**Product**
A folding dog grooming table, with an adjustable neck restraint and storage below the top.

**Who needs it**
Mobile groomers and home owners who wash, dry and clip dogs at a comfortable height, then put the table away or carry it to a car.

**Goals**
- One person sets it up and folds it without tools.
- It stays steady under a restless dog.
- Bottles and clippers are within reach.

**Targets**
- Clear standing area: at least 700 x 500 mm, with the restraint fitted.
- Standing surface: 700 to 850 mm above the floor.
- Load: a standing dog of up to 80 kg.
- Sway: the legs stay locked when a large dog pushes along the table with 150 N.
- Restraint: the tether point adjusts from 250 mm or lower to 600 mm or higher above the standing surface, and takes 180 N straight down at any setting.
- Neck sizes: 250 to 550 mm round.
- Storage: 4 kg, spread, below the top. Items down to 30 mm across must not fall through.
- Folded, with restraint and storage taken off: no more than 1000 x 700 x 110 mm.
- Mass, complete: no more than 16 kg.

**Use and environment**
- Indoors, on hard, level floors that are often wet.
- Water, shampoo and loose hair daily. The top must give paws grip and be easy to wipe.
- Folded and unfolded several times a week. Folded legs must not swing loose while it is carried.

**Volume**
20,000 a year.

**Open**
Materials, processes and suppliers are the designer's choice.

## Design

**What the dog does to the table**

An 80 kg dog weighs 785 N. It won't stand evenly, so I size the legs for all of it over one foot. Along the table it pushes with 150 N, about 75 N for each end's legs. On the restraint, 180 N acts downward at some distance from whatever holds the arm.

**Legs longer than half the top**

Crossed legs are the first option. With feet 692 mm apart under a 749 mm high board they are hypot(692, 749) = 1020 mm long, over the folded limit. Lower or closer-set ones would fit, but one pair must slide along the top as it folds, which needs a track and a catch. Two end frames that fold inward and lie end to end would have to be under 450 mm long, which gives a table about 500 mm high. So the frames must overlap when folded.

Both are hinged 346 mm from the middle. The right frame's pivots are 22 mm below the board and the left one's 44 mm, so the left frame lies across the right. The lowest point is then the left feet, 74 mm below the board; with the 21 mm edge the pack is 95 mm thick.

Each frame is a bent bow with two uprights welded to its crossbar, 206 mm apart. The feet are 454 mm apart. With 785 N on one upright the crossbar sees 785 x 330 x 124 / 454 = 71 N m, and with it over a foot, 124 mm further out, 785 x 124 = 97 N m. A 25 x 1 mm tube, with a section modulus of 435 mm³, would reach 224 MPa there, against a yield of 235 in mild steel. That leaves no margin, so I take 25 x 1.5 mm, at 614 mm³, in steel with a yield of 355 MPa: 97,000 / 614 = 158 MPa.

**Braces that lock by themselves**

A loose strut is one more thing to lose, so each end has a folding brace. It runs from a bracket 210 mm inside the hinge to a pivot 242 mm below the hinge. The upper links measure 144.3 mm between pivots and the lower ones 176.2 mm, in 20 x 3 mm steel strip.

A knee that stopped exactly in line could buckle either way. This one stops 3 mm past the line, where a lug on the upper link lands in a notch of the lower one. Compression then presses the lug home. A pressed pip on the lower link also clicks into a hole in the upper link, so that a knock doesn't take the knee back; a second hole holds it folded.

A knee that hasn't clicked is not locked, so each side of a yoke carries a red label, 10 x 8 mm, up to the strip's edge. The lower link covers it only once the knee is past the line, where the pip is already over its hole. A knee that stops where the pip first meets the yoke, about 14° short, leaves the whole label in sight.

The 150 N push gives 75 x 727 / 159 = 344 N in one end's braces, 172 N a side. The 3 mm strip, 320 mm long, buckles sideways at about 900 N.

Both upper links and their crossbar are one U-shaped yoke, so one push releases both knees. A plastic clip holds the left frame when folded, and a rubber bumper stops the left yoke.

**A top that is wet every day**

The board is 18 mm plywood, 897 x 597 mm. With 785 N midway between the frames it sags about 3 mm, or 5 mm once they stand 820 mm apart; 12 mm plywood would sag 3.4 times as much and leave little depth for screws. A 1 mm embossed rubber mat is glued on for grip. An aluminium trim covers the edge and laps 3.5 mm over the mat, so a paw can't peel it. Varnish seals the wood.

**An arm that comes off**

An arm fixed to the top would spoil the folded size, so it stands in a clamp at one end. A round arm would turn: a 50 N sideways pull at the tether, 238 mm out, is 12 N m, and the friction of a lock screw on an 18 mm round tube gives about 3. I use 18 mm square tube with a 2 mm wall, in a 25 mm square guide. The lock screw bears on the arm's corner and drives it into the opposite corner, which takes out the play.

Under 180 N the arm sees 180 x 238 = 43 N m, or 76 MPa. The clamp jaws work harder. A knob turned to 3 N m gives about 1,900 N on an M8 thread, 40 mm from the guide. With the dog's pull, the upper jaw's root carries 116 N m. In 5 mm plate, 65 mm wide, that is about 430 MPa; in 8 mm it is 167 MPa. I take 8 mm, in steel with a yield of 355 MPa.

The loop is a 4.5 mm braided cord on a swivel snap. A flat sleeve squeezes both strands from 4.5 to 3.6 mm, so that friction holds it.

**Storage that drains**

A closed tray would collect water and hair. A welded wire basket doesn't. Its floor wires are 25 mm apart, which leaves gaps of 22.8 mm. Four spring-steel hooks snap over the bows' crossbars and onto the rim, so it lifts off by hand.

**Making 20,000 a year**

- Tubes are mandrel bent, coped and drilled in jigs, welded and powder coated. The crossbar stays straight for 29 mm beyond each upright, which gives the torch room.
- Brackets, links, yokes and jaws are stamped. That volume pays for dies, and asks for one thickness per part and holes clear of bends.
- The board is routed from stock sheet. The trim is extruded, bent soft and then aged.
- Knobs, plugs and the clip are injection moulded; the feet are compression moulded rubber.
- The clamp stud is cold headed and thread rolled.
- Basket wires are formed on a wire bender and resistance welded.

Screws, shoulder rivets, washers, snap ring, weld nut, rivet nut, eye bolt, snap hook, cord, labels and bumper are bought. The rivets' shoulders are 0.5 mm longer than their stacks, so the pivots still turn after coating.

**Order of assembly**

Glue the mat on the board, lower the trim over both and screw it on. Weld and coat frames, clamp and basket. Fit plugs and feet, and stick the red labels on the yokes. Then rivet links, yokes and brackets to the frames. With the board face down, screw on both leg sets with the braces locked, then the clip and bumper. Screw in the studs with their moulded-on knobs, fit the pad and the arm's eye, and sew the loop. The user adds clamp, arm, loop, hooks and basket.

**Check against the brief**

- Standing area: met. 815 x 590 mm is clear between the clamp's jaw and the far trim, against 700 x 500.
- Height: met, 768 mm, within 700 to 850.
- 80 kg dog: met for strength in the frames, by calculation, against a yield of 355 MPa. Over an upright it is 71,000 / 614 = 116 MPa in the crossbar, and about 100 MPa where the hinge rivet bears on the tube. Over a foot it is 158 MPa in the crossbar, and the near hinge takes 785 x 330 / 206 = 1,260 N, or about 160 MPa on the tube. It also bends the 6 mm rivet, to about 1,260 x 3.75 / 21.2 = 223 MPa. The rivet isn't shown to hold until its steel is specified, with a yield safely above that. Missed at the very edge: the table's 149 N acts about 294 mm inside the foot line at the clamp end, against a 104 mm overhang, so about 420 N there tips it; on a long edge it takes about 460 N. Feet set further out would raise both figures, so they must stand 820 x 600 mm apart: the clamp end then takes 149 x 358 / 40 = 1,330 N, and no dog on the top stands outside the long sides. The uprights must move out as far, to keep the crossbar at 97 N m, and the hinges, braces, basket and fold have to be worked out again.
- 150 N push: met by calculation at the end where it compresses the braces, 172 N a side against about 900 N, if the knees have clicked. One that hasn't clicked shows red, and the instructions have all four checked before a dog gets on. At the other end the braces are pulled, which draws the knees toward straight; each pip must then hold 172 x 3 / 65 = 8 N, to be tested.
- Tether: met for height, 124 to 720 mm against 250 to 600. For 180 N the stresses are met, with 167 MPa in the upper jaw against a yield of 355; the grip is to be tested. At 2 N m on the knob I expect about 450 N of friction.
- Neck sizes: met, about 200 to 650 mm against 250 to 550. The sleeve's hold is to be tested.
- Storage: met for 4 kg spread, at about 120 MPa in the rim against a yield of 355, with a sag of up to about 12 mm, or 20 mm in the longer basket that the wider stance needs. The gaps are met in the floor, 22.8 mm against 30. In the ends, under the rim, about 29 mm leaves too little for bending and welding tolerances, so the longer basket needs one more cross wire at each end. Reach is to be tried: the rim hangs 458 mm below the board, about 115 mm in from the long edge.
- Folded size: met, 906 x 606 x 95 mm over the screw heads, within 1000 x 700 x 110. The wider stance makes it about 630 mm wide.
- Mass: to be weighed with the wider stance. As drawn it is about 15.2 kg, over two fifths of it the board. The wider frames and the longer basket add about 0.5 kg, which leaves only about 0.3 kg to spare.
- Folding without tools: met, but the basket must come off and the table be turned over, right frame first. I estimate a push of 25 to 30 N to release a brace, to be tested.
- Legs while carried: to be tested. The pips hold both frames, and the clip holds the left one, which lies across the right. The pips' wear over years of folding needs a test too.
- Wet use: coatings, varnish, the labels' glue and the grip of mat and feet are to be tested. So is wiping: the trim's lip stands 2 mm above the mat, and needs drain gaps if it holds back water and hair.

The main weak spot left is a level pull with the arm at full height. I estimate that the upper jaw starts to yield at about 170 N, so the restraint is rated for downward load only. A restless dog pulls level too, so this stays open: the buyer must say how hard, and the jaw be sized for it.

The model that follows still has the narrow stance. I won't release it until that is put right.

design.py (build123d, millimetres) builds the pieces and their assembly, and ends with product, the parts list, where each made piece names the folder of its shop programs. Its other words: bodies: what moves as one, the first standing still; joins: how the copies of a body hold; joints: a tree, each at 0 in the pose drawn; stops: copies that meet at the end of a range; loops: pins that close a linkage; followers: pushed along until they touch; order: each copy with the way it comes from, and how far; show: about six seconds of the product at work; bends: pressed aside as the other moves; limbs: a latch, tab or flap that bends as part of its piece; carries: the load of its use; yearly: how many are made in a year; spec: the ratings, loads, sizes and flows of such a product. Part 1 of 2:

FILE: design.py
"""Folding dog grooming table with a clamp-on arm, a restraint loop and a hanging wire basket."""
from math import acos, asin, atan2, cos, degrees, hypot, radians, sin, sqrt, tan

from build123d import *


COATS = 0.15  # two coats of powder lie between faces that bear on each other

# Top
TOP_L, TOP_W, TOP_R, TOP_Z = 900, 600, 55, 770
TRIM_H, TRIM_T, TRIM_EDGE, LIP_W, LIP_T = 21, 1.5, 0.7, 5, 2
TRIM_GAP = 1  # butt joint behind the clamp
BOARD_T, MAT_T = 18, 1
MAT_Z = TOP_Z - LIP_T
BOARD_Z = MAT_Z - MAT_T - BOARD_T
CORE = (TOP_L - 2 * TRIM_T, TOP_W - 2 * TRIM_T, TOP_R - TRIM_T)
SIDE_SCREW_X, END_SCREW_Y = 345, 165
BUTT_SCREW_Y = 25  # a screw holds each end of the trim, clear of the clamp's guide
TRIM_SCREW, TRIM_HOLE, EDGE_PILOT, EDGE_PILOT_DEPTH = (3.5, 25), 4.5, 2.5, 25
BRACKET_SCREW, BRACKET_HOLE, PILOT, PILOT_DEPTH = (4.8, 16), 6, 3.4, 14

# Leg frames
TUBE_D = 25
TUBE_WALL = 1.5
FRAME_X, UPRIGHT_Y = 346, 103
FOOT_Y, BOW_Z, BOW_R, SPLAY = 227, 342, 75, 1.5
SHORT_EAR, TALL_EAR = 22, 44  # pivots below the board, right and left: the left frame folds over the right
UPRIGHT_TOP, COPE_TRIM = 12, 5  # tube ends above the hinge and above the bow's axis
FOOT_H, FOOT_BASE_D, FOOT_TOP_D, FOOT_R = 28, 31, 29, 3
FOOT_FLOOR, FOOT_GRIP = 4, 1
SOLE_D, SOLE_BORE, SOLE_T = 24, 13, 2.5  # an ISO 7089 M12 washer keeps the tube from cutting through the foot
PLUG_CAP, PLUG_SHANK, PLUG_WALL, PLUG_PLAY = 1.6, 8, 1.4, 0.1
PLUG_GRIP, PLUG_BAND, RIB_R, RIB_LEAD = 0.6, 2.8, 0.9, 10

# Brackets and braces
STRIP_W, STRIP_T, BEND_R = 20, 3, 2
EAR_W, EAR_END, EAR_CHAMFER = 64, 10, 15
FLANGE_W, FLANGE_HOLES = 30, [(x, 14) for x in (-24, 0, 24)]  # close to the ear, whose pull then has little lever on the screws
PIVOT_D, PIVOT_HOLE, RIVET_HEAD_D, RIVET_HEAD_H, ROLL_D = 6, 6.4, 12, 1.7, 7.5
TAIL_D, END_PLAY = 4, 0.5  # the rivets' shoulders are longer than their stacks
CLINCH_D, CLINCH_BORE, CLINCH_T = 12, 4.3, 1  # ISO 7093 M4 washers under the rolled tails
WASHER_D, NYLON_T = 18, 1.5
BRACE_INSET, BRACE_DROP = 210, 242  # the brace's end pivots, from the hinge
PAST_CENTRE = 3  # of the open knee, so that a load presses the lug into its notch
YOKE_TAIL = 80
LUG_AT, LUG_W, LUG_L, LUG_R, NOTCH_W, NOTCH_DEPTH = 38, 12, 5, 1.5, 18, 6
JOGGLE_L, LINK_STEP_AT, LINK_STEP = 8, 82, 2  # the link steps outward, which lets the rivets' heads pass it and the upright
PIP_AT, DIMPLE_R = 65, 3  # the link springs aside, and its pip clicks into a hole of the yoke, open and folded
OPEN_HOLE, FOLDED_HOLE, FOLDED_ANGLE = 7, 8, 181.6  # the wider hole suits both frames, which don't fold equally far
PIP_H = NYLON_T + 1.1
MARK_AT, MARK_L, MARK_W, MARK_T = 55, 10, 8, 0.1  # a red label up to the yoke's edge, which the link covers once the knee is past its line
BRACE_SPAN = hypot(BRACE_INSET, BRACE_DROP)
UPPER_L = round((BRACE_SPAN - BRACE_DROP + BRACE_INSET) / 2 + 0.1, 1)  # just long enough to fold flat
YOKE_ANGLE = degrees(atan2(BRACE_DROP, BRACE_INSET) + asin(PAST_CENTRE / UPPER_L))
HINGE, BRACE_TOP, BRACE_FOOT = Vector(0, 0, 0), Vector(-BRACE_INSET, 0, 0), Vector(0, 0, -BRACE_DROP)
KNEE = BRACE_TOP + Vector(UPPER_L, 0, 0).rotate(Axis.Y, YOKE_ANGLE)
LOWER_L = (BRACE_FOOT - KNEE).length
LINK_ANGLE = (BRACE_FOOT - KNEE).get_angle(Vector(1, 0, 0))
KINK = YOKE_ANGLE - LINK_ANGLE
YOKE_HOLES = [(UPPER_L + PIP_AT * cos(radians(a)), PIP_AT * sin(radians(a)), d) for a, d in ((KINK, OPEN_HOLE), (FOLDED_ANGLE, FOLDED_HOLE))]
HINGE_EAR_Y = UPRIGHT_Y + TUBE_D / 2 + NYLON_T
LINK_FOOT_Y = UPRIGHT_Y - TUBE_D / 2 - NYLON_T  # outer faces of link, yoke and brace bracket
LINK_Y = LINK_FOOT_Y - LINK_STEP
YOKE_Y = LINK_Y - STRIP_T - NYLON_T
BRACE_EAR_Y = YOKE_Y - STRIP_T - NYLON_T
LONG_SHOULDER, SHORT_SHOULDER = TUBE_D + NYLON_T + STRIP_T + END_PLAY, 2 * STRIP_T + NYLON_T + END_PLAY
LUG_ROOT = STRIP_W / 2 - NOTCH_DEPTH - LUG_R
RELIEF_W = (NOTCH_W - LUG_W) / 2

# Folded, the right frame lies under the board, and the left one lies across it with its far leg in a clip
RIGHT_FOLD, LEFT_FOLD = 89.5, 88.8
CLIP_W, CLIP_WALL, CLIP_WRAP, CLIP_FOOT, CLIP_HOLES = 30, 3, 119, 60, (-21, 21)
CLIP_R = (TUBE_D + CLIP_WALL) / 2
CLIP_AT = 460  # from the left hinge
CLIP_X = CLIP_AT * sin(radians(LEFT_FOLD)) - FRAME_X
CLIP_Y = FOOT_Y - (BOARD_Z - TALL_EAR - CLIP_AT) * tan(radians(SPLAY))
CLIP_DROP = CLIP_AT * cos(radians(LEFT_FOLD)) + TALL_EAR
CLIP = Pos(CLIP_X, CLIP_Y, BOARD_Z - CLIP_DROP) * Rot(0, 0, 90 + SPLAY) * Rot(90, 0, 0)
BUMPER_D, BUMPER_TIP_D, BUMPER_H, BUMPER_BORE = 30, 25, 38, 12  # keeps the left crossbar from folding past flat
BUMPER = Pos(BRACE_INSET - FRAME_X - UPPER_L - YOKE_TAIL + STRIP_T / 2, 0, BOARD_Z) * Rot(180, 0, 0)

# Clamp
GUIDE, GUIDE_R, GUIDE_TOP = 25, 6, 788  # EN 10219 tube
GUIDE_WALL, GUIDE_L, ARM_PLAY = 3, 74, 1
ARM_SHIFT = ARM_PLAY / 2 - COATS  # toward the guide's far corner
GUIDE_X, GUIDE_Y = -(TOP_L + GUIDE) / 2, -ARM_SHIFT
UPPER_JAW_L, JAW_R, JAW_HEEL_R = 105, 6, 15
JAW_STEP_AT = 32  # the heel lies on the trim's lip, the tongue steps down onto the mat
JAW_W, JAW_T = 65, 8
LOWER_JAW_W, LOWER_JAW_NOSE, LOWER_JAW_Z, JAW_PLAY = 55, 12, 720, 0.25
STUD_D, STUD_PITCH, HEX_AF, HEX_H = 8, 1.25, 13, 5.3  # ISO metric M8
NUT_D, NUT_H, NUT_HOLE, NUT_SINK = 12, 16, 12.1, 2.7  # a round nut, let into the guide's corner
CLAMP_STUD_L, LOCK_STUD_L = 50, 45
CLAMP_X, LOCK_Z, LOCK_TURN = -410, 756, 45  # the lock screw drives the arm's corner, which seats it on two walls
SPIGOT_D, SPIGOT_L, RING_AT, RING_WIRE = 5, 4.7, 3.2, 0.8  # DIN 7993 snap ring A5 in its groove
PAD_D, PAD_T, SPIGOT_HOLE, SINK_D = 40, 5, 5.3, 10.5
PAD_Z = BOARD_Z - PAD_T
KNOB_R, KNOB_H, LOBE_W, VALLEY_R, HUB_D, HUB_H = 22, 12, 11, 21, 14, 6
KNOB_WALL, POCKET_L, KNOB_SINK = 2.2, 10.8, 4  # the stud's head is sunk in the grip

# Arm and loop
ARM, ARM_R, ARM_BEND_R, ARM_REACH, ARM_Z = 18, 3, 135, 310, 1493
ARM_WALL, ARM_FOOT_Z = 2, 695
ARM_X = GUIDE_X + ARM_SHIFT
EYE_AT, EYE_R, EYE_WIRE = 238, 6.5, 3.5
EYE_THREAD, EYE_SHANK, EYE_COLLAR = 6, 14, 1  # ISO metric M6
RIVNUT_D, RIVNUT_L, RIVNUT_FLANGE_D, RIVNUT_FLANGE, RIVNUT_BULGE_D = 9, 13, 13, 1.5, 11.5
RIVNUT_HOLE = 9.2  # still takes the nut once the arm is coated
SNAP_R, SNAP_WIRE, SNAP_MOUTH, SNAP_BODY = 4.5, 3, 5, 9
CORD_D, LOOP_L, LOOP_W, CORD_EYE_L, CORD_EYE_W = 4.5, 495, 30, 65, 15
LAP_L, LAP_RISE, THREAD_T = 35, 20, 0.4  # the cord's ends lie side by side under the eye, sewn through and whipped
STRAND = CORD_D / 2 + 0.05
SLIDER_W, SLIDER_T, SLIDER_R, SLIDER_L, SLIDER_Z = 10, 5, 2.4, 55, 1135
SLIDER_WALL = 0.7  # the flat bore pinches the strands to 3.6, in nine tenths of their own section
EYE_X = ARM_X + EYE_AT
COLLAR_Z = ARM_Z - ARM / 2 - RIVNUT_FLANGE
SNAP_Z = COLLAR_Z - EYE_COLLAR - 2 * EYE_R + SNAP_WIRE / 2 - SNAP_R
SWIVEL_DROP = SNAP_MOUTH + SNAP_BODY + SNAP_R
LOOP_Z = SNAP_Z - SWIVEL_DROP - SNAP_R

# Basket
RIM_D, LONG_D, CROSS_D, HOOK_D = 4, 3.5, 2.2, 2.5
RIM_Y, RIM_R, BASKET_DEPTH, END_SLOPE, SIDE_SLOPE = 184, 6, 28, 12, 18
RIM_GAP, SET_DOWN = 0.2, 0.3  # the rim's butt weld; how far welded wires sink into each other
CROSS_COUNT, CROSS_PITCH, LONG_COUNT, LONG_PITCH = 26, 25, 4, 84
HOOK_Y, HOOK_TAIL, HOOK_SHANK, HOOK_PLAY = 83, 8, 36, 0.25
HOOK_SEAT_R, HOOK_THROAT, HOOK_FLARE, HOOK_LIP = 4.5, 12, 25, 4
HOOK_FLAT = 1
TAIL_LEAN, SHANK_LEAN, LIP_LEAN = 7.5, 12, 5.5  # once coated, the crook springs 0.9 to pass the bow and the throat 0.6 to pass the rim
HOOK_R = (TUBE_D + HOOK_D) / 2 + HOOK_PLAY
SEAT = Vector(HOOK_SEAT_R - HOOK_R - HOOK_FLAT, 0, -HOOK_SHANK) + Vector(-2 * HOOK_SEAT_R, 0, -HOOK_THROAT).rotate(Axis.Y, -SHANK_LEAN)
RIM_X, _, RIM_Z = Vector(FRAME_X, 0, BOW_Z) + SEAT + SEAT.normalized() * (HOOK_SEAT_R - (RIM_D + HOOK_D) / 2)
STAY_D, STAY_Y, STAY_DROP, STAY_L = 3, 87, 28, 51


def ring_path(half_l, half_w, radius, gap):
    """A round-cornered ring that is butted in the middle of its left end."""
    with BuildLine() as path:
        FilletPolyline((-half_l, -gap / 2), (-half_l, -half_w), (half_l, -half_w), (half_l, half_w),
                       (-half_l, half_w), (-half_l, gap / 2), radius=radius)
    return path.wire()


def bent(path, d, wall=0):
    """Round wire or tube along a centre line."""
    with BuildPart() as piece:
        with BuildSketch(Plane(path @ 0, z_dir=path % 0)):
            Circle(d / 2)
            if wall:
                Circle(d / 2 - wall, mode=Mode.SUBTRACT)
        sweep(path=path)
    return piece.part


def ring(d, bore, height):
    with BuildPart() as piece:
        with BuildSketch():
            Circle(d / 2)
            Circle(bore / 2, mode=Mode.SUBTRACT)
        extrude(amount=height)
    return piece.part


def joggled(t, at, step, size):
    """A plate about z = 0 that reaches past its piece all round, and steps up at x = at."""
    with BuildPart() as plate:
        with BuildSketch(Plane.XZ):
            with BuildLine():
                FilletPolyline((-size, 0), (at, 0), (at + JOGGLE_L, step), (2 * size, step), radius=2 * t)
            trace(line_width=t)
        extrude(amount=size, both=True)
    return plate.part


def pressed(blank, form):
    """A flat blank in the form of a larger plate."""
    outline = blank.faces().sort_by(Axis.Z)[0]
    with BuildPart() as piece:
        add(form)
        extrude(outline, form.bounding_box().size.Z, both=True, mode=Mode.INTERSECT)
    return piece.part


# Places. Each end has its origin on the hinge line and x pointing outward; s is -1 or 1 for its two sides.
RIGHT = Pos(FRAME_X, 0, BOARD_Z - SHORT_EAR)
LEFT = Rot(0, 0, 180) * Pos(FRAME_X, 0, BOARD_Z - TALL_EAR)
ENDS, SIDES = (RIGHT, LEFT), (-1, 1)
FRAMES = [Rot(0, 0, turn) * Pos(FRAME_X, 0, 0) for turn in (0, 180)]
TRIM_SCREWS = [Plane((x, s * TOP_W / 2, 0), z_dir=(0, s, 0)).location for s in SIDES for x in (-SIDE_SCREW_X, 0, SIDE_SCREW_X)]
TRIM_SCREWS += [Plane((s * TOP_L / 2, y, 0), z_dir=(s, 0, 0)).location for s in SIDES for y in (-END_SCREW_Y, END_SCREW_Y)]
TRIM_SCREWS += [Plane((-TOP_L / 2, s * BUTT_SCREW_Y, 0), z_dir=(-1, 0, 0)).location for s in SIDES]
TRIM_Z = TOP_Z - TRIM_H / 2
EDGE_PILOTS = [Pos(0, 0, TRIM_Z - BOARD_Z) * place * Pos(0, 0, -TRIM_T) for place in TRIM_SCREWS]


def brackets(end, ear):
    """Two hinge brackets with their flanges outward, then two brace brackets with their flanges inward."""
    return ([end * Pos(0, s * HINGE_EAR_Y, ear) * Rot(0, 0, 90 - 90 * s) for s in SIDES]
            + [end * Pos(-BRACE_INSET, s * BRACE_EAR_Y, ear) * Rot(0, 0, 90 + 90 * s) for s in SIDES])


def pivots(*stations):
    """Places on the pivots, each given as (pivot, distance from the middle plane), with z pointing outward."""
    return [end * Pos(at) * Rot(-90 * s, 0, 0) * Pos(0, 0, y) for at, y in stations for end in ENDS for s in SIDES]


LONG_RIVETS = pivots((HINGE, HINGE_EAR_Y + STRIP_T), (BRACE_FOOT, UPRIGHT_Y + TUBE_D / 2))
SHORT_RIVETS = pivots((BRACE_TOP, YOKE_Y), (KNEE, LINK_Y))
LINKS = {s: Pos(KNEE.X, s * (LINK_Y - STRIP_T / 2), KNEE.Z) * Rot(90, 0, -LINK_ANGLE) for s in SIDES}
BRACKET_SCREWS = [place * Pos(*hole) * Rot(180, 0, 0)
                  for place in brackets(RIGHT, SHORT_EAR) + brackets(LEFT, TALL_EAR) for hole in FLANGE_HOLES]
BRACKET_SCREWS += [CLIP * Pos(x, CLIP_DROP) * Rot(90, 0, 0) for x in CLIP_HOLES] + [BUMPER]


def make_board():
    with BuildPart() as board:
        with BuildSketch():
            RectangleRounded(*CORE)
        extrude(amount=BOARD_T)
        with Locations([Pos(0, 0, -BOARD_Z) * place for place in BRACKET_SCREWS]):
            Hole(PILOT / 2, PILOT_DEPTH)
        with Locations(EDGE_PILOTS):
            Hole(EDGE_PILOT / 2, EDGE_PILOT_DEPTH)
    return board.part


def make_mat():
    with BuildPart() as mat:  # the fine grain comes with the calendered sheet and is not drawn
        with BuildSketch():
            RectangleRounded(*CORE)
        extrude(amount=MAT_T)
    return mat.part


TRIM_PATH = ring_path(TOP_L / 2 - TRIM_T, TOP_W / 2 - TRIM_T, TOP_R - TRIM_T, TRIM_GAP)
TRIM_SECTION = [(x - TRIM_T, z - TRIM_H / 2) for x, z in (
    (0, TRIM_EDGE), (TRIM_EDGE, 0), (TRIM_T, 0), (TRIM_T, TRIM_H - LIP_T), (LIP_W, TRIM_H - LIP_T),
    (LIP_W, TRIM_H - TRIM_EDGE), (LIP_W - TRIM_EDGE, TRIM_H), (TRIM_EDGE, TRIM_H), (0, TRIM_H - TRIM_EDGE))]


def make_trim():
    with BuildPart() as trim:
        with BuildSketch(Plane(TRIM_PATH @ 0, x_dir=(1, 0, 0), z_dir=(0, -1, 0))):
            Polygon(*TRIM_SECTION, align=None)
        sweep(path=TRIM_PATH)
        with Locations(TRIM_SCREWS):
            Hole(TRIM_HOLE / 2, TRIM_T)
    return trim.part


FEET = [Pos(0, s * FOOT_Y, (FOOT_BASE_D / 2 - FOOT_R) * sin(radians(SPLAY))) * Rot(s * SPLAY, 0, 0) for s in SIDES]
TIPS = [(foot * Pos(0, 0, FOOT_FLOOR + SOLE_T)).position for foot in FEET]
SHOULDER_Y = TIPS[1].Y - (BOW_Z - TIPS[1].Z) * tan(radians(SPLAY))
BOW_PATH = FilletPolyline(TIPS[0], (0, -SHOULDER_Y, BOW_Z), (0, SHOULDER_Y, BOW_Z), TIPS[1], radius=BOW_R).wire()


def make_bow():
    return bent(BOW_PATH, TUBE_D, TUBE_WALL)


def upright(ear):
    """The origin is on the bow's axis."""
    hinge = BOARD_Z - ear - BOW_Z
    with BuildPart() as tube:
        with BuildSketch(Plane.XY.offset(COPE_TRIM)):
            Circle(TUBE_D / 2)
            Circle(TUBE_D / 2 - TUBE_WALL, mode=Mode.SUBTRACT)
        extrude(amount=hinge + UPRIGHT_TOP - COPE_TRIM)
        with BuildSketch(Plane.XZ):
            Circle(TUBE_D / 2)
            with Locations((0, hinge), (0, hinge - BRACE_DROP)):
                Circle(PIVOT_HOLE / 2)
        extrude(amount=TUBE_D, both=True, mode=Mode.SUBTRACT)
    return tube.part


def make_long_upright():
    return upright(SHORT_EAR)


def make_short_upright():
    return upright(TALL_EAR)


def make_foot():
    with BuildPart() as foot:
        Cone(FOOT_BASE_D / 2, FOOT_TOP_D / 2, FOOT_H, align=(Align.CENTER, Align.CENTER, Align.MIN))
        fillet(foot.edges().sort_by(Axis.Z)[0], FOOT_R)
        with Locations((0, 0, FOOT_H)):
            Hole((TUBE_D - FOOT_GRIP) / 2, FOOT_H - FOOT_FLOOR)
        fillet(foot.edges().group_by(Axis.Z)[-1], 0.8)
    return foot.part


def plug(outline, wall, ribs):
    """A cap with the tube's outline and a thin hollow shank, whose ribs are squeezed by the bore."""
    size = outline.bounding_box().size.X
    with BuildPart() as cap:
        extrude(outline, PLUG_CAP)
        fillet(cap.edges().group_by(Axis.Z)[-1], 1)
        with BuildSketch():
            with PolarLocations(size / 2 - wall + PLUG_GRIP / 2 - RIB_R, ribs):
                Circle(RIB_R)
        extrude(amount=-PLUG_BAND)
        for rib in cap.faces().group_by(Axis.Z)[0]:
            extrude(rib, PLUG_BAND, taper=RIB_LEAD)
        with BuildSketch():
            offset(outline, -wall - PLUG_PLAY)
        extrude(amount=-PLUG_SHANK, taper=1)
        with BuildSketch(Plane.XY.offset(-PLUG_SHANK)):
            scale(outline, 1 - 2 * (wall + PLUG_WALL) / size)
        extrude(amount=PLUG_SHANK, taper=1, mode=Mode.SUBTRACT)
        fillet(cap.edges(Select.LAST).group_by(Axis.Z)[-1], 0.6)
    return cap.part


def make_upright_plug():
    return plug(Circle(TUBE_D / 2), TUBE_WALL, 8)


def make_arm_plug():
    closed = plug(RectangleRounded(ARM, ARM, ARM_R), ARM_WALL, 4)
    with BuildPart() as cap:
        add(closed)
        with BuildSketch(Plane.XY.offset(-PLUG_SHANK)):  # the shank's corners are slit so that its sides give
            for angle in (45, -45):
                Rectangle(2 * ARM, PLUG_WALL, rotation=angle)
        extrude(amount=PLUG_SHANK - 1, taper=1, mode=Mode.SUBTRACT)
    return cap.part


def bracket(ear):
    """An angle: the flange lies under z = 0 toward +y, and the ear's working face is y = 0."""
    with BuildPart() as angle:
        with BuildSketch(Plane.YZ) as section:
            Polygon((0, 0), (0, -ear - EAR_END), (STRIP_T, -ear - EAR_END), (STRIP_T, -STRIP_T), (FLANGE_W, -STRIP_T), (FLANGE_W, 0), align=None)
            fillet(section.vertices().sort_by_distance((0, 0))[0], BEND_R + STRIP_T)
            fillet(section.vertices().sort_by_distance((STRIP_T, -STRIP_T))[0], BEND_R)
        extrude(amount=EAR_W / 2, both=True)
        chamfer(angle.edges().filter_by(Axis.Y).group_by(Axis.Z)[0], EAR_CHAMFER)
        with Locations(FLANGE_HOLES):
            Hole(BRACKET_HOLE / 2)
        with Locations(Pos(0, 0, -ear) * Rot(90, 0, 0)):
            Hole(PIVOT_HOLE / 2)
    return angle.part


def make_short_bracket():
    return bracket(SHORT_EAR)


def make_tall_bracket():
    return bracket(TALL_EAR)

def make_yoke():
    """Both upper links and their crossbar in one strip; the origin is on the top pivots, the legs run along x."""
    end, lug = UPPER_L + YOKE_TAIL, UPPER_L + LUG_AT
    with BuildPart() as yoke:
        with BuildSketch() as section:
            Polygon((-STRIP_W / 2, YOKE_Y), (-STRIP_W / 2, YOKE_Y - STRIP_T), (end - STRIP_T, YOKE_Y - STRIP_T),
                    (end - STRIP_T, 0), (end, 0), (end, YOKE_Y), align=None)
            fillet(section.vertices().sort_by_distance((end, YOKE_Y))[0], BEND_R + STRIP_T)
            fillet(section.vertices().sort_by_distance((end - STRIP_T, YOKE_Y - STRIP_T))[0], BEND_R)
        extrude(amount=STRIP_W / 2, both=True)
        with BuildSketch(Plane.XZ):
            Circle(STRIP_W / 2)
            Rectangle(end, STRIP_W, align=(Align.MIN, Align.CENTER))
            with Locations((0, 0), (UPPER_L, 0)):
                Circle(PIVOT_HOLE / 2, mode=Mode.SUBTRACT)
            for x, z, d in YOKE_HOLES:  # the seat in the tail is pierced, not dimpled
                with Locations((x, z)):
                    Circle(d / 2, mode=Mode.SUBTRACT)
            with Locations((lug, LUG_ROOT)):  # the lug is cut from the edge between two reliefs
                Rectangle(NOTCH_W, STRIP_W, align=(Align.CENTER, Align.MIN), mode=Mode.SUBTRACT)
                with GridLocations(LUG_W + RELIEF_W, 0, 2, 1):
                    Circle(RELIEF_W / 2, mode=Mode.SUBTRACT)
        extrude(amount=-YOKE_Y, mode=Mode.INTERSECT)
        with BuildSketch(Plane((lug, YOKE_Y + LUG_R, LUG_ROOT), x_dir=(0, 1, 0), z_dir=(1, 0, 0))):
            Circle(LUG_R + STRIP_T)
            Circle(LUG_R, mode=Mode.SUBTRACT)
            Rectangle(STRIP_W, STRIP_W, align=(Align.MAX, Align.MIN), mode=Mode.INTERSECT)
            with Locations((0, LUG_R)):
                Rectangle(LUG_L - LUG_R, STRIP_T, align=Align.MIN)
        extrude(amount=LUG_W / 2, both=True)
        mirror(about=Plane.XZ)
    return yoke.part

def link_blank():
    """The origin is on the knee; the yoke's lug stops on the floor of the notch."""
    with BuildPart() as link:
        with BuildSketch() as outline:
            with Locations((LOWER_L / 2, 0)):
                SlotCenterToCenter(LOWER_L, STRIP_W)
            with Locations(Rot(0, 0, -KINK) * Pos(LUG_AT, STRIP_W / 2)):  # square to the lug, past centre
                Rectangle(NOTCH_W, 2 * (NOTCH_DEPTH + COATS), mode=Mode.SUBTRACT)
            fillet(outline.vertices().sort_by_distance((LUG_AT, 0))[:4], STRIP_T / 2)
            with Locations((0, 0), (LOWER_L, 0)):
                Circle(PIVOT_HOLE / 2, mode=Mode.SUBTRACT)
        extrude(amount=STRIP_T / 2, both=True)
    return link.part


def link_form():
    """The link's step toward the upright, and its pip toward the yoke."""
    plate, crown_r = joggled(STRIP_T, LINK_STEP_AT, LINK_STEP, LOWER_L), DIMPLE_R + STRIP_T / 2
    flank = degrees(acos(1 - PIP_H / (crown_r + STRIP_T)))
    with BuildPart() as form:
        add(plate)
        with Locations((PIP_AT, 0)):
            Hole((crown_r + STRIP_T) * sin(radians(flank)))
        with BuildSketch(Plane.XZ):
            with BuildLine():
                crown = JernArc((PIP_AT, -PIP_H), (1, 0), crown_r, flank)
                JernArc(crown @ 1, crown % 1, STRIP_T, -flank)
            trace(line_width=STRIP_T)
        revolve(axis=Axis((PIP_AT, 0, 0), (0, 0, 1)))
    return form.part


def make_link():
    return pressed(link_blank(), link_form())


def make_mirrored_link():
    return make_link().mirror(Plane.XY)


def clip_body():
    """A foot, a stem and a C that snaps round a folded leg; the origin is on the leg's axis, y points to the board."""
    jaws = CenterArc((0, 0), CLIP_R, 90 - CLIP_WRAP, 2 * CLIP_WRAP)
    with BuildPart() as clip:
        with BuildSketch() as section:
            SlotArc(jaws, CLIP_WALL)
            with Locations((0, CLIP_DROP)):
                Rectangle(CLIP_FOOT, CLIP_WALL, align=(Align.CENTER, Align.MAX))
                Rectangle(CLIP_WALL, CLIP_DROP - CLIP_R, align=(Align.CENTER, Align.MAX))
            fillet(section.vertices().filter_by_position(Axis.X, -CLIP_WALL, CLIP_WALL), CLIP_WALL / 2)
        extrude(amount=CLIP_W / 2, both=True, taper=1)
    return clip.part


def make_leg_clip():
    body = clip_body()
    with BuildPart() as clip:
        add(body)
        with Locations([Pos(x, CLIP_DROP) * Rot(90, 0, 0) for x in CLIP_HOLES]):
            Hole(BRACKET_HOLE / 2, CLIP_WALL + 1)
    return clip.part


def corner(size, radius):
    """On the lock screw's side of a square tube: a place on the crest of its corner, with z pointing outward."""
    return Rot(0, 0, LOCK_TURN) * Rot(0, -90, 0) * Pos(0, 0, (size / 2 - radius) * sqrt(2) + radius)


GUIDE_HOLE = Pos(0, 0, LOCK_Z - GUIDE_TOP) * corner(GUIDE, GUIDE_R)


def make_guide():
    with BuildPart() as guide:
        with BuildSketch():
            RectangleRounded(GUIDE, GUIDE, GUIDE_R)
            offset(amount=-GUIDE_WALL, mode=Mode.SUBTRACT)
        extrude(amount=-GUIDE_L)
        with Locations(GUIDE_HOLE):  # seat of the weld nut
            Hole(NUT_HOLE / 2, GUIDE / 2)
    return guide.part


def jaw(outline):
    """A plate whose forked end takes the guide; the origin is on the guide's outer face."""
    with BuildPart() as plate:
        with BuildSketch():
            add(outline)
            RectangleRounded(2 * GUIDE, GUIDE + 2 * JAW_PLAY, GUIDE_R, mode=Mode.SUBTRACT)
        extrude(amount=JAW_T)
    return plate.part


def upper_jaw_blank():
    with BuildSketch() as outline:
        Rectangle(UPPER_JAW_L, JAW_W, align=(Align.MIN, Align.CENTER))
        fillet(outline.vertices().group_by(Axis.X)[0], JAW_HEEL_R)
        fillet(outline.vertices().group_by(Axis.X)[-1], JAW_R)
    return jaw(outline.sketch)


def upper_jaw_form():
    return Pos(0, 0, JAW_T / 2) * joggled(JAW_T, JAW_STEP_AT, -LIP_T, UPPER_JAW_L)


def make_upper_jaw():
    return pressed(upper_jaw_blank(), upper_jaw_form())


JAW_X = GUIDE_X - GUIDE / 2
JAW_THREAD = CLAMP_X - JAW_X


def make_lower_jaw():
    tip, shoulder = JAW_THREAD + LOWER_JAW_NOSE, GUIDE + JAW_T
    with BuildSketch() as outline:
        Polygon((0, -LOWER_JAW_W / 2), (shoulder, -LOWER_JAW_W / 2), (tip, -LOWER_JAW_NOSE),
                (tip, LOWER_JAW_NOSE), (shoulder, LOWER_JAW_W / 2), (0, LOWER_JAW_W / 2), align=None)
        fillet(outline.vertices(), JAW_R)
        with Locations((JAW_THREAD, 0)):  # tapped M8
            Circle(STUD_D / 2, mode=Mode.SUBTRACT)
    return jaw(outline.sketch)


def bolt(length):
    """The origin is under the hexagon."""
    with BuildPart() as screw:
        with BuildSketch():
            RegularPolygon(HEX_AF / 2, 6, major_radius=False)
        extrude(amount=HEX_H)
        with BuildSketch():
            Circle(STUD_D / 2)
        extrude(amount=-length)
    return screw.part


def make_clamp_stud():
    shank, tip = bolt(CLAMP_STUD_L), Plane.XY.offset(-CLAMP_STUD_L)
    with BuildPart() as stud:
        add(shank)
        with BuildSketch(tip):  # the spigot on which the pad swivels
            Circle(SPIGOT_D / 2)
        extrude(amount=-SPIGOT_L)
        chamfer(stud.edges().sort_by(Axis.Z)[0], RING_WIRE / 2)
        with BuildSketch(tip.offset(-RING_AT)):
            Circle(SPIGOT_D / 2)
            Circle((SPIGOT_D - RING_WIRE) / 2, mode=Mode.SUBTRACT)
        extrude(amount=RING_WIRE / 2, both=True, mode=Mode.SUBTRACT)
    return stud.part


def make_pad():
    """The stud's shoulder bears on z = 0, and its snap ring lies sunk in the working face."""
    with BuildPart() as pad:
        with BuildSketch():
            Circle(PAD_D / 2)
        extrude(amount=PAD_T)
        with Locations((0, 0, PAD_T)):
            CounterSinkHole(SPIGOT_HOLE / 2, SINK_D / 2, counter_sink_angle=90)
    return pad.part


def knob_body():
    """Three lobes, cored from the hub's side; the origin is under the stud's head."""
    parting = Plane.XY.offset(-KNOB_SINK)
    with BuildPart() as knob:
        with BuildSketch(parting) as outline:
            with PolarLocations(KNOB_R / 2 - LOBE_W / 4, 3):
                SlotOverall(KNOB_R + LOBE_W / 2, LOBE_W)
            fillet(outline.vertices().sort_by_distance((0, 0))[:3], VALLEY_R)
        extrude(amount=KNOB_H, taper=2)
        fillet(knob.edges().group_by(Axis.Z)[-1], KNOB_WALL)
        with BuildSketch(parting):
            Circle(HUB_D / 2)
        extrude(amount=-HUB_H, taper=2)
        fillet(knob.edges(Select.LAST).filter_by(GeomType.CIRCLE), 0.8)
        with BuildSketch(parting):
            with PolarLocations(KNOB_R - KNOB_WALL - POCKET_L / 2, 3):
                SlotOverall(POCKET_L, LOBE_W - 2 * KNOB_WALL)
        extrude(amount=KNOB_H - KNOB_WALL, taper=2, mode=Mode.SUBTRACT)
        fillet(knob.edges(Select.LAST).group_by(Axis.Z)[-1], 1)
    return knob.part


def make_knob():
    body, insert = knob_body(), bolt(LOCK_STUD_L)
    with BuildPart() as knob:
        add(body)
        add(insert, mode=Mode.SUBTRACT)
    return knob.part


ARM_PATH = FilletPolyline((0, 0, ARM_FOOT_Z - ARM_Z), (0, 0, 0), (ARM_REACH, 0, 0), radius=ARM_BEND_R).wire()
ARM_HOLE = Pos(EYE_AT, 0, -ARM / 2) * Rot(180, 0, 0)


def make_arm():
    with BuildPart() as arm:
        with BuildSketch(Plane.XY.offset(ARM_FOOT_Z - ARM_Z)):
            RectangleRounded(ARM, ARM, ARM_R)
            offset(amount=-ARM_WALL, mode=Mode.SUBTRACT)
        sweep(path=ARM_PATH)
        with Locations(ARM_HOLE):  # seat of an M6 rivet nut
            Hole(RIVNUT_HOLE / 2, ARM_WALL)
    return arm.part


def make_loop():
    """One length of cord: through the swivel, round the neck and back to the lap; the origin is on the swivel's wire."""
    top, neck, lap = (SNAP_WIRE + CORD_D) / 2, SLIDER_Z - LOOP_Z, -CORD_EYE_L - LAP_L
    with BuildLine(Plane.XZ) as path:
        for s in SIDES:
            eye = JernArc((0, top), (s, 0), CORD_EYE_W / 2, -90 * s)
            noose = JernArc((0, -LOOP_L), (s, 0), LOOP_W / 2, 90 * s)
            FilletPolyline((s * CORD_EYE_W / 2, (eye @ 1).Z), (s * CORD_EYE_W / 2, -CORD_EYE_W), (s * STRAND, -CORD_EYE_L), (s * STRAND, lap), radius=LOOP_W)
            FilletPolyline((s * LOOP_W / 2, (noose @ 1).Z), (s * LOOP_W / 2, LOOP_W - LOOP_L), (s * STRAND, neck), (s * STRAND, neck + SLIDER_L), radius=LOOP_W)
        Line((STRAND, neck + SLIDER_L), (STRAND, lap))
    with BuildLine(Plane.YZ.offset(-STRAND)) as end:
        FilletPolyline((0, neck + SLIDER_L), (0, lap - LAP_RISE), (2 * STRAND, lap - CORD_D), (2 * STRAND, -CORD_EYE_L), radius=LAP_RISE)
    return bent(Wire(path.edges() + end.edges()), CORD_D)


def make_whipping():
    with BuildPart() as thread_turns:  # the stitches through the lap are not drawn
        with BuildSketch(Plane.XY.offset(-CORD_EYE_L - CORD_D)):
            strands = Polygon((-STRAND, 0), (STRAND, 0), (-STRAND, 2 * STRAND), align=None)
            offset(strands, CORD_D / 2 + THREAD_T)
            offset(strands, CORD_D / 2, mode=Mode.SUBTRACT)
        extrude(amount=CORD_D - LAP_L)
    return thread_turns.part


def make_slider():
    with BuildPart() as slider:  # the strands that it squeezes are drawn round
        with BuildSketch():
            RectangleRounded(SLIDER_W, SLIDER_T, SLIDER_R)
            offset(amount=-SLIDER_WALL, mode=Mode.SUBTRACT)
        extrude(amount=SLIDER_L)
    return slider.part


def basket_path(rim, d, depth, angle):
    """A wire that runs along the floor and up both sloping sides, where it crosses the inside of the rim."""
    slope, off = radians(angle), (RIM_D + d) / 2 - SET_DOWN
    x, z = rim - off * cos(slope) + sin(slope), off * sin(slope) + cos(slope)
    corner = x - (z + depth) * tan(slope)
    return FilletPolyline((-x, 0, z), (-corner, 0, -depth), (corner, 0, -depth), (x, 0, z), radius=1.25 * d).wire()


RIM_PATH = ring_path(RIM_X, RIM_Y, RIM_R, RIM_GAP)
CROSS_PATH = basket_path(RIM_Y, CROSS_D, BASKET_DEPTH, SIDE_SLOPE)
LONG_PATH = basket_path(RIM_X, LONG_D, BASKET_DEPTH + (CROSS_D + LONG_D) / 2 - SET_DOWN, END_SLOPE)


def make_rim():
    return bent(RIM_PATH, RIM_D)


def make_cross_wire():
    return bent(CROSS_PATH, CROSS_D)


def make_long_wire():
    return bent(LONG_PATH, LONG_D)


def make_stay():
    with BuildPart() as stay:
        Cylinder(STAY_D / 2, STAY_L)
    return stay.part


def stay_place(s):
    """In the basket's sloping end: across the inside of the rim and the outside of an outer long wire."""
    top = Vector(-(RIM_D + STAY_D) / 2, s * STAY_Y, 0)
    foot = Vector(top.X + STAY_D + SET_DOWN, s * LONG_PITCH * (LONG_COUNT - 1) / 2, -STAY_DROP)
    return Pos(RIM_X - FRAME_X, 0, RIM_Z) * Rot(0, END_SLOPE, 0) * Plane((top + foot) / 2, z_dir=top - foot).location


def hook_path():
    """An S that snaps over the bow, whose axis is the origin, and onto the rim."""
    with BuildLine(Plane.XZ) as path:
        shank = Line((-HOOK_R, -HOOK_PLAY), (-HOOK_R, -HOOK_SHANK))
        crook = JernArc(shank @ 0, -(shank % 0), HOOK_R, -180 - TAIL_LEAN)
        Line(crook @ 1, crook @ 1 + crook % 1 * HOOK_TAIL)
        neck = JernArc(shank @ 1, shank % 1, HOOK_SEAT_R, SHANK_LEAN)
        fall = Line(neck @ 1, neck @ 1 + neck % 1 * HOOK_THROAT)
        heel = JernArc(fall @ 1, fall % 1, HOOK_SEAT_R, -90 - SHANK_LEAN)
        sole = Line(heel @ 1, heel @ 1 + heel % 1 * HOOK_FLAT)
        seat = JernArc(sole @ 1, sole % 1, HOOK_SEAT_R, -90 - LIP_LEAN)
        rise = Line(seat @ 1, seat @ 1 + seat % 1 * HOOK_THROAT)
        flare = JernArc(rise @ 1, rise % 1, HOOK_SEAT_R, LIP_LEAN + HOOK_FLARE)
        Line(flare @ 1, flare @ 1 + flare % 1 * HOOK_LIP)
    return path.wire()


def make_hook():
    return bent(hook_path(), HOOK_D)


# Bought parts
def make_rivet(shoulder):
    """A semi-tubular shoulder rivet as set: domed head above z = 0, tail rolled on its washer, which the shoulder backs."""
    with BuildPart() as rivet:
        with BuildSketch(Plane.XZ):
            with BuildLine():
                r, tail, roll, end = PIVOT_D / 2, TAIL_D / 2, ROLL_D / 2, -shoulder - CLINCH_T
                TangentArc((0, RIVET_HEAD_H), (RIVET_HEAD_D / 2, 0), tangent=(1, 0))
                Polyline((RIVET_HEAD_D / 2, 0), (r, 0), (r, -shoulder), (tail, -shoulder), (tail, end), (roll, end))
                TangentArc((roll, end), (tail - 0.6, end), tangent=(0, -1))
                Polyline((tail - 0.6, end), (0, -shoulder), (0, RIVET_HEAD_H))
            make_face()
        revolve()
    return rivet.part


def make_yoke_mark():
    with BuildPart() as mark:
        Box(MARK_L, MARK_T, MARK_W)
    return mark.part


def make_bumper():
    with BuildPart() as bumper:  # a steel washer is moulded into its floor
        Cone(BUMPER_D / 2, BUMPER_TIP_D / 2, BUMPER_H, align=(Align.CENTER, Align.CENTER, Align.MIN))
        with Locations((0, 0, BUMPER_H)):
            CounterBoreHole(BRACKET_HOLE / 2, BUMPER_BORE / 2, BUMPER_H - STRIP_T)
    return bumper.part


def make_snap_ring():
    with BuildPart() as clip:
        with BuildSketch(Plane.XZ):
            with Locations((SPIGOT_D / 2, 0)):
                Circle(RING_WIRE / 2)
        revolve(revolution_arc=300)
    return clip.part


def make_screw(d, length):
    with BuildPart() as screw:
        with BuildSketch(Plane.XZ) as section:
            Polygon((0, -length), (0.1 * d, -length), (d / 2, 0.8 * d - length), (d / 2, 0), (0.95 * d, 0), (0.95 * d, 0.8 * d), (0, 0.8 * d), align=None)
            fillet(section.vertices().sort_by_distance((d, d))[0], 0.45 * d)
        revolve()
    return screw.part


def make_rivet_nut():
    """As set, with its bulge behind the arm's wall."""
    with BuildPart() as nut:
        with BuildSketch():
            Circle(RIVNUT_FLANGE_D / 2)
        with BuildSketch(Plane.XY.offset(RIVNUT_FLANGE + ARM_WALL)):
            Circle(RIVNUT_BULGE_D / 2)
        extrude(amount=RIVNUT_FLANGE)
        with BuildSketch():
            Circle(RIVNUT_D / 2)
        extrude(amount=RIVNUT_L)
        Hole(EYE_THREAD / 2)
    return nut.part


def make_eye_bolt():
    with BuildPart() as bolt:
        with BuildSketch():
            Circle(EYE_THREAD / 2)
        extrude(amount=EYE_SHANK)
        with BuildSketch():
            Circle(RIVNUT_FLANGE_D / 2)
        extrude(amount=-2 * EYE_COLLAR)
        with Locations((0, 0, -EYE_COLLAR - EYE_WIRE / 2 - EYE_R)):
            Torus(EYE_R, EYE_WIRE / 2, rotation=(90, 0, 0))
    return bolt.part


def make_snap_hook():
    """A swivel bolt snap; the origin is the centre of its hook."""
    with BuildPart() as snap:
        with BuildLine(Plane.YZ):
            spine = Line((SNAP_R, -SNAP_MOUTH), (SNAP_R, 0))
            TangentArc(spine @ 1, (-SNAP_R, 0), tangent=(0, 1))
        with BuildSketch(Plane.XY.offset(-SNAP_MOUTH)):
            with Locations((0, SNAP_R)):
                Circle(SNAP_WIRE / 2)
        sweep()
        with BuildSketch(Plane.XY.offset(-SNAP_MOUTH)):
            SlotCenterToCenter(2 * SNAP_R, 2 * SNAP_WIRE, rotation=90)
        extrude(amount=-SNAP_BODY, taper=8)
        with Locations((0, 0, -SWIVEL_DROP)):
            Torus(SNAP_R, SNAP_WIRE / 2, rotation=(0, 90, 0))
        with Locations((0, SNAP_WIRE / 2 - SNAP_R, -SNAP_MOUTH)):  # the gate's slot
            Box(SNAP_WIRE, SNAP_BODY, SNAP_MOUTH + 2, align=(Align.CENTER, Align.MAX, Align.MAX), mode=Mode.SUBTRACT)
    return snap.part


def make_snap_gate():
    with BuildPart() as gate:
        with Locations((0, -SNAP_R, -SNAP_MOUTH - 2)):
            Cylinder(SNAP_WIRE / 2, SNAP_MOUTH + 2, align=(Align.CENTER, Align.CENTER, Align.MIN))
            Box(2, SNAP_R, 2, align=(Align.CENTER, Align.MAX, Align.MIN))
    return gate.part


CLAMP_SCREW = Pos(CLAMP_X, GUIDE_Y, PAD_Z - CLAMP_STUD_L) * Rot(180, 0, 45)
LOCK_TIP = Pos(ARM_X, 0, LOCK_Z) * corner(ARM, ARM_R)
LOCK_SCREW = LOCK_TIP * Pos(0, 0, LOCK_STUD_L)
LOCK_NUT = Pos(GUIDE_X, GUIDE_Y, GUIDE_TOP) * GUIDE_HOLE * Pos(0, 0, -NUT_SINK)

if __name__ == "__main__":
    bow, foot, upright_plug, arm_plug = make_bow(), make_foot(), make_upright_plug(), make_arm_plug()
    long_upright, short_upright = make_long_upright(), make_short_upright()
    short_bracket, tall_bracket, yoke = make_short_bracket(), make_tall_bracket(), make_yoke()
    link, mirrored_link, yoke_mark = make_link(), make_mirrored_link(), make_yoke_mark()
    long_rivet, short_rivet, rivet_washer = make_rivet(LONG_SHOULDER), make_rivet(SHORT_SHOULDER), ring(CLINCH_D, CLINCH_BORE, CLINCH_T)
    trim_screw, bracket_screw = make_screw(*TRIM_SCREW), make_screw(*BRACKET_SCREW)
    knob, foot_washer, nylon_washer = make_knob(), ring(SOLE_D, SOLE_BORE, SOLE_T), ring(WASHER_D, PIVOT_HOLE, NYLON_T)
    cross_wire, long_wire, stay, hook = make_cross_wire(), make_long_wire(), make_stay(), make_hook()
    assembly = Compound(children=[
        Pos(0, 0, BOARD_Z) * make_board(),  # Board-1
        Pos(0, 0, MAT_Z - MAT_T) * make_mat(),  # Mat-1
        Pos(0, 0, TRIM_Z) * make_trim(),  # Trim-1

        *[Pos(0, 0, TRIM_Z) * place * trim_screw for place in TRIM_SCREWS],  # Trim screw
        *[place * short_bracket for place in brackets(RIGHT, SHORT_EAR)],  # Short bracket
        *[place * tall_bracket for place in brackets(LEFT, TALL_EAR)],  # Tall bracket
        *[place * Pos(0, 0, STRIP_T) * bracket_screw for place in BRACKET_SCREWS],  # Bracket screw
        *[frame * bow for frame in FRAMES],  # Bow
        *[frame * place * foot for frame in FRAMES for place in FEET],  # Foot
        *[frame * place * Pos(0, 0, FOOT_FLOOR) * foot_washer for frame in FRAMES for place in FEET],  # Foot washer
        *[FRAMES[0] * Pos(0, s * UPRIGHT_Y, BOW_Z) * long_upright for s in SIDES],  # Long upright
        *[FRAMES[1] * Pos(0, s * UPRIGHT_Y, BOW_Z) * short_upright for s in SIDES],  # Short upright
        *[end * Pos(0, s * UPRIGHT_Y, UPRIGHT_TOP) * upright_plug for end in ENDS for s in SIDES],  # Upright plug

        *[end * Pos(BRACE_TOP) * Rot(0, YOKE_ANGLE, 0) * yoke for end in ENDS],  # Yoke
        *[end * Pos(BRACE_TOP) * Rot(0, YOKE_ANGLE, 0) * Pos(UPPER_L + MARK_AT, s * (YOKE_Y + MARK_T / 2), (STRIP_W - MARK_W) / 2) * yoke_mark
          for end in ENDS for s in SIDES],  # Yoke mark
        *[end * LINKS[-1] * link for end in ENDS],  # Link
        *[end * LINKS[1] * mirrored_link for end in ENDS],  # Mirrored link
        *[place * long_rivet for place in LONG_RIVETS],  # Long rivet
        *[place * short_rivet for place in SHORT_RIVETS],  # Short rivet
        *[place * Pos(0, 0, -LONG_SHOULDER - CLINCH_T) * rivet_washer for place in LONG_RIVETS],  # Rivet washer
        *[place * Pos(0, 0, -SHORT_SHOULDER - CLINCH_T) * rivet_washer for place in SHORT_RIVETS],  # Rivet washer
        *[place * nylon_washer for place in pivots((HINGE, HINGE_EAR_Y - NYLON_T), (BRACE_FOOT, LINK_FOOT_Y),
                                                   (BRACE_TOP, BRACE_EAR_Y), (KNEE, YOKE_Y))],  # Nylon washer
        CLIP * make_leg_clip(),  # Leg clip-1
        BUMPER * make_bumper(),  # Bumper-1
        Pos(GUIDE_X, GUIDE_Y, GUIDE_TOP) * make_guide(),  # Guide-1
        Pos(JAW_X, GUIDE_Y, TOP_Z) * make_upper_jaw(),  # Upper jaw-1
        Pos(JAW_X, GUIDE_Y, LOWER_JAW_Z) * make_lower_jaw(),  # Lower jaw-1
        LOCK_NUT * ring(NUT_D, STUD_D, NUT_H),  # Weld nut-1
        CLAMP_SCREW * make_clamp_stud(),  # Clamp stud-1
        CLAMP_SCREW * knob,  # Knob-1
        Pos(CLAMP_X, GUIDE_Y, PAD_Z) * make_pad(),  # Pad-1
        Pos(CLAMP_X, GUIDE_Y, PAD_Z + RING_AT) * make_snap_ring(),  # Snap ring-1
        LOCK_SCREW * bolt(LOCK_STUD_L),  # Lock stud-1
        LOCK_SCREW * knob,  # Knob-2
        Pos(ARM_X, 0, ARM_Z) * make_arm(),  # Arm-1
        Pos(ARM_X + ARM_REACH, 0, ARM_Z) * Rot(0, 90, 0) * arm_plug,  # Arm plug-1
        Pos(ARM_X, 0, ARM_FOOT_Z) * Rot(0, 180, 0) * arm_plug,  # Arm plug-2
        Pos(EYE_X, 0, COLLAR_Z) * make_rivet_nut(),  # Rivet nut-1
        Pos(EYE_X, 0, COLLAR_Z) * make_eye_bolt(),  # Eye bolt-1
        Pos(EYE_X, 0, SNAP_Z) * make_snap_hook(),  # Snap hook-1
        Pos(EYE_X, 0, SNAP_Z) * make_snap_gate(),  # Snap gate-1
        Pos(EYE_X, 0, LOOP_Z) * make_loop(),  # Loop-1
        Pos(EYE_X, 0, LOOP_Z) * make_whipping(),  # Whipping-1
        Pos(EYE_X, 0, SLIDER_Z) * make_slider(),  # Slider-1
        Pos(0, 0, RIM_Z) * make_rim(),  # Rim-1
        *[Pos(0, 0, RIM_Z) * place * long_wire for place in GridLocations(0, LONG_PITCH, 1, LONG_COUNT)],  # Long wire
        *[Pos(0, 0, RIM_Z) * place * Rot(0, 0, 90) * cross_wire for place in GridLocations(CROSS_PITCH, 0, CROSS_COUNT, 1)],  # Cross wire
        *[frame * stay_place(s) * stay for frame in FRAMES for s in SIDES],  # Stay
        *[frame * Pos(0, s * HOOK_Y, BOW_Z) * hook for frame in FRAMES for s in SIDES],  # Hook
    ])


def copies(piece, *numbers):
    return [f"{piece}-{n}" for n in numbers]


def put(pieces, way, travel):
    return {"put": pieces, "from": way, "travel": travel}


def thread(male, d, pitch, length, x=0):
    return {"threads": [{"male": male, "d": d, "pitch": pitch, "from": [x, 0, 0], "to": [x, 0, length]}]}


def knee_turn(fold):
    """How far the knee has turned from its stop when the legs are folded by this angle."""
    span = (BRACE_FOOT.rotate(Axis.Y, fold) - BRACE_TOP).length
    return KINK + degrees(acos((span**2 - UPPER_L**2 - LOWER_L**2) / (2 * UPPER_L * LOWER_L)))


UP, DOWN, OUT = [0, 0, 1], [0, 0, -1], [-1, 0, 0]
STEEL, SHEET, STRONG, BLACK = "mild steel S235", "steel DC01", "structural steel S355", "black paint"
WIRE = STRONG
MADE = {
    "Board": ("plywood", "plywood"), "Mat": ("rubber", "#5c5c5e rubber"), "Trim": ("aluminium 6063-T6", BLACK),
    "Bow": (STRONG, BLACK), "Long upright": (STRONG, BLACK), "Short upright": (STRONG, BLACK),
    "Foot": ("rubber", "black rubber"), "Upright plug": ("LDPE", "black plastic"), "Arm plug": ("LDPE", "black plastic"),
    "Short bracket": (SHEET, BLACK), "Tall bracket": (SHEET, BLACK), "Yoke": (SHEET, BLACK),
    "Link": (STEEL, BLACK), "Mirrored link": (STEEL, BLACK), "Guide": (STRONG, BLACK), "Upper jaw": (STRONG, BLACK), "Lower jaw": (STRONG, BLACK),
    "Clamp stud": ("cold-heading steel C10C", "zinc steel"), "Pad": (STRONG, "zinc steel"), "Knob": ("PA6", "black plastic"),
    "Arm": (STRONG, BLACK), "Slider": ("stainless steel 304", "stainless steel"), "Leg clip": ("acetal (POM)", "black plastic"),
    "Rim": (WIRE, BLACK), "Long wire": (WIRE, BLACK), "Cross wire": (WIRE, BLACK), "Stay": (WIRE, BLACK), "Hook": ("spring steel", BLACK),
}
pieces = {name: {"folder": name.lower().replace(" ", "_"), "material": material, "finish": finish} for name, (material, finish) in MADE.items()}
pieces["Clamp stud"] |= thread(True, STUD_D, STUD_PITCH, -CLAMP_STUD_L)
pieces["Upright plug"]["flexible"] = pieces["Arm plug"]["flexible"] = True  # their thin shanks give as the ribs go in
pieces["Lower jaw"] |= thread(False, STUD_D, STUD_PITCH, JAW_T, JAW_THREAD)
pieces |= {
    "Trim screw": {"bought": "TAPPING %gx%g" % TRIM_SCREW, "finish": "blackened steel"},  # black zinc plated
    "Bracket screw": {"bought": "TAPPING %gx%g" % BRACKET_SCREW},
    **{name: {"bought": f"semi-tubular shoulder rivet {PIVOT_D} x {shoulder:g}, tail {TAIL_D}", "material": "steel", "finish": "zinc steel", "set": True}
       for name, shoulder in (("Long rivet", LONG_SHOULDER), ("Short rivet", SHORT_SHOULDER))},
    "Rivet washer": {"bought": "large washer ISO 7093 M4", "material": "steel", "finish": "zinc steel"},
    "Nylon washer": {"bought": f"nylon washer {PIVOT_HOLE} x {WASHER_D} x {NYLON_T}", "material": "PA6", "finish": "black plastic"},
    "Bumper": {"bought": f"screw-on rubber bumper {BUMPER_D} x {BUMPER_H}", "material": "rubber", "finish": "black rubber"},
    "Foot washer": {"bought": "ISO7089 M12"},
    "Yoke mark": {"bought": f"red nylon label {MARK_L} x {MARK_W}, waterproof glue", "material": "PA6", "finish": "#c8201e plastic"},
    "Lock stud": {"bought": f"ISO4017 M{STUD_D}x{LOCK_STUD_L}"},
    "Snap ring": {"bought": "wire snap ring DIN 7993 A5", "material": "spring steel", "finish": "zinc steel", "flexible": True},
    "Weld nut": {"bought": f"round weld nut M8, {NUT_D} x {NUT_H}", "material": "steel", "finish": BLACK, **thread(False, STUD_D, STUD_PITCH, NUT_H)},
    "Rivet nut": {"bought": "rivet nut M6", "material": "steel", "finish": "zinc steel", "set": True, **thread(False, EYE_THREAD, 1, RIVNUT_L)},
    "Eye bolt": {"bought": "eye bolt M6 x 14 with a thread-locking patch", "material": "steel", "finish": "chrome",
                 **thread(True, EYE_THREAD, 1, EYE_SHANK)},
    "Loop": {"bought": f"braided nylon cord {CORD_D} mm", "material": "fabric", "finish": "black fabric"},
    "Whipping": {"bought": "bonded polyester sewing thread", "material": "fabric", "finish": "black fabric"},
    "Snap hook": {"bought": "swivel bolt snap 30 mm, working load 300 N", "material": "steel", "finish": "chrome"},
    "Snap gate": {"bought": "swivel bolt snap 30 mm, working load 300 N", "material": "steel", "finish": "chrome"},
}

LONG_WIRES, CROSS_WIRES = copies("Long wire", *range(1, LONG_COUNT + 1)), copies("Cross wire", *range(1, CROSS_COUNT + 1))
STAYS, HOOKS = copies("Stay", 1, 2, 3, 4), copies("Hook", 1, 2, 3, 4)
bodies = {
    "top": ["Board-1"],  # with the clamp, which only its screw holds there and which goes anywhere on the edge
    "clamp screw": ["Clamp stud-1", "Knob-1", "Pad-1", "Snap ring-1"],  # the pad swivels, and stands still once it bears
    "lock screw": ["Lock stud-1", "Knob-2"],
    "arm": ["Arm-1", "Arm plug-1", "Arm plug-2", "Rivet nut-1", "Eye bolt-1", "Snap hook-1"],  # the snap hangs loose in the eye
    "gate": ["Snap gate-1"],
    "loop": ["Loop-1", "Whipping-1"],
    "slider": ["Slider-1"],
    "basket": ["Rim-1", *LONG_WIRES, *CROSS_WIRES, *STAYS],
    **{f"hook {n}": [hook] for n, hook in enumerate(HOOKS, 1)},
}
joins = [
    ["Mat-1", "Board-1", "glue"], ["Whipping-1", "Loop-1", "sew"],
    ["Upper jaw-1", "Guide-1", "weld"], ["Lower jaw-1", "Guide-1", "weld"],  # 3 mm MIG fillets above and below
    ["Weld nut-1", "Guide-1", "weld"],  # MIG fillet all round; the thread is chased afterwards
    ["Knob-1", "Clamp stud-1", "overmould"], ["Knob-2", "Lock stud-1", "overmould"],
    ["Arm plug-1", "Arm-1", "press"], ["Arm plug-2", "Arm-1", "press"], ["Rivet nut-1", "Arm-1", "crimp"],
    ["Snap hook-1", "Eye bolt-1", "linked"],
    *[[wire, "Rim-1", "weld"] for wire in LONG_WIRES + CROSS_WIRES + STAYS],  # resistance welds at the crossings
    *[[wire, cross, "weld"] for cross in CROSS_WIRES for wire in LONG_WIRES],
    *[[stay, LONG_WIRES[n], "weld"] for stay, n in zip(STAYS, (0, -1, -1, 0))],
]
ARM_UP, ARM_DOWN = 20, ARM_Z - ARM_BEND_R - GUIDE_TOP + 7  # down until the bend meets the guide
LOCK_OUT = LOCK_TIP.z_axis.direction
UNLOCKED, UNSCREWED = -540, -round(((LOCK_NUT.position - LOCK_TIP.position).length + NUT_H) * 360 / STUD_PITCH)
SLIDER_DOWN, SLIDER_UP = 90, LOOP_Z - CORD_EYE_L - LAP_L - LAP_RISE - SLIDER_Z - SLIDER_L  # for necks of 200 to 650 round
BASKET_LIFT, BASKET_DOWN = 30, BASKET_DEPTH + CROSS_D / 2 + LONG_D - RIM_Z
UNHOOKED = {f"hook {n}": 25 for n in (1, 2, 3, 4)}
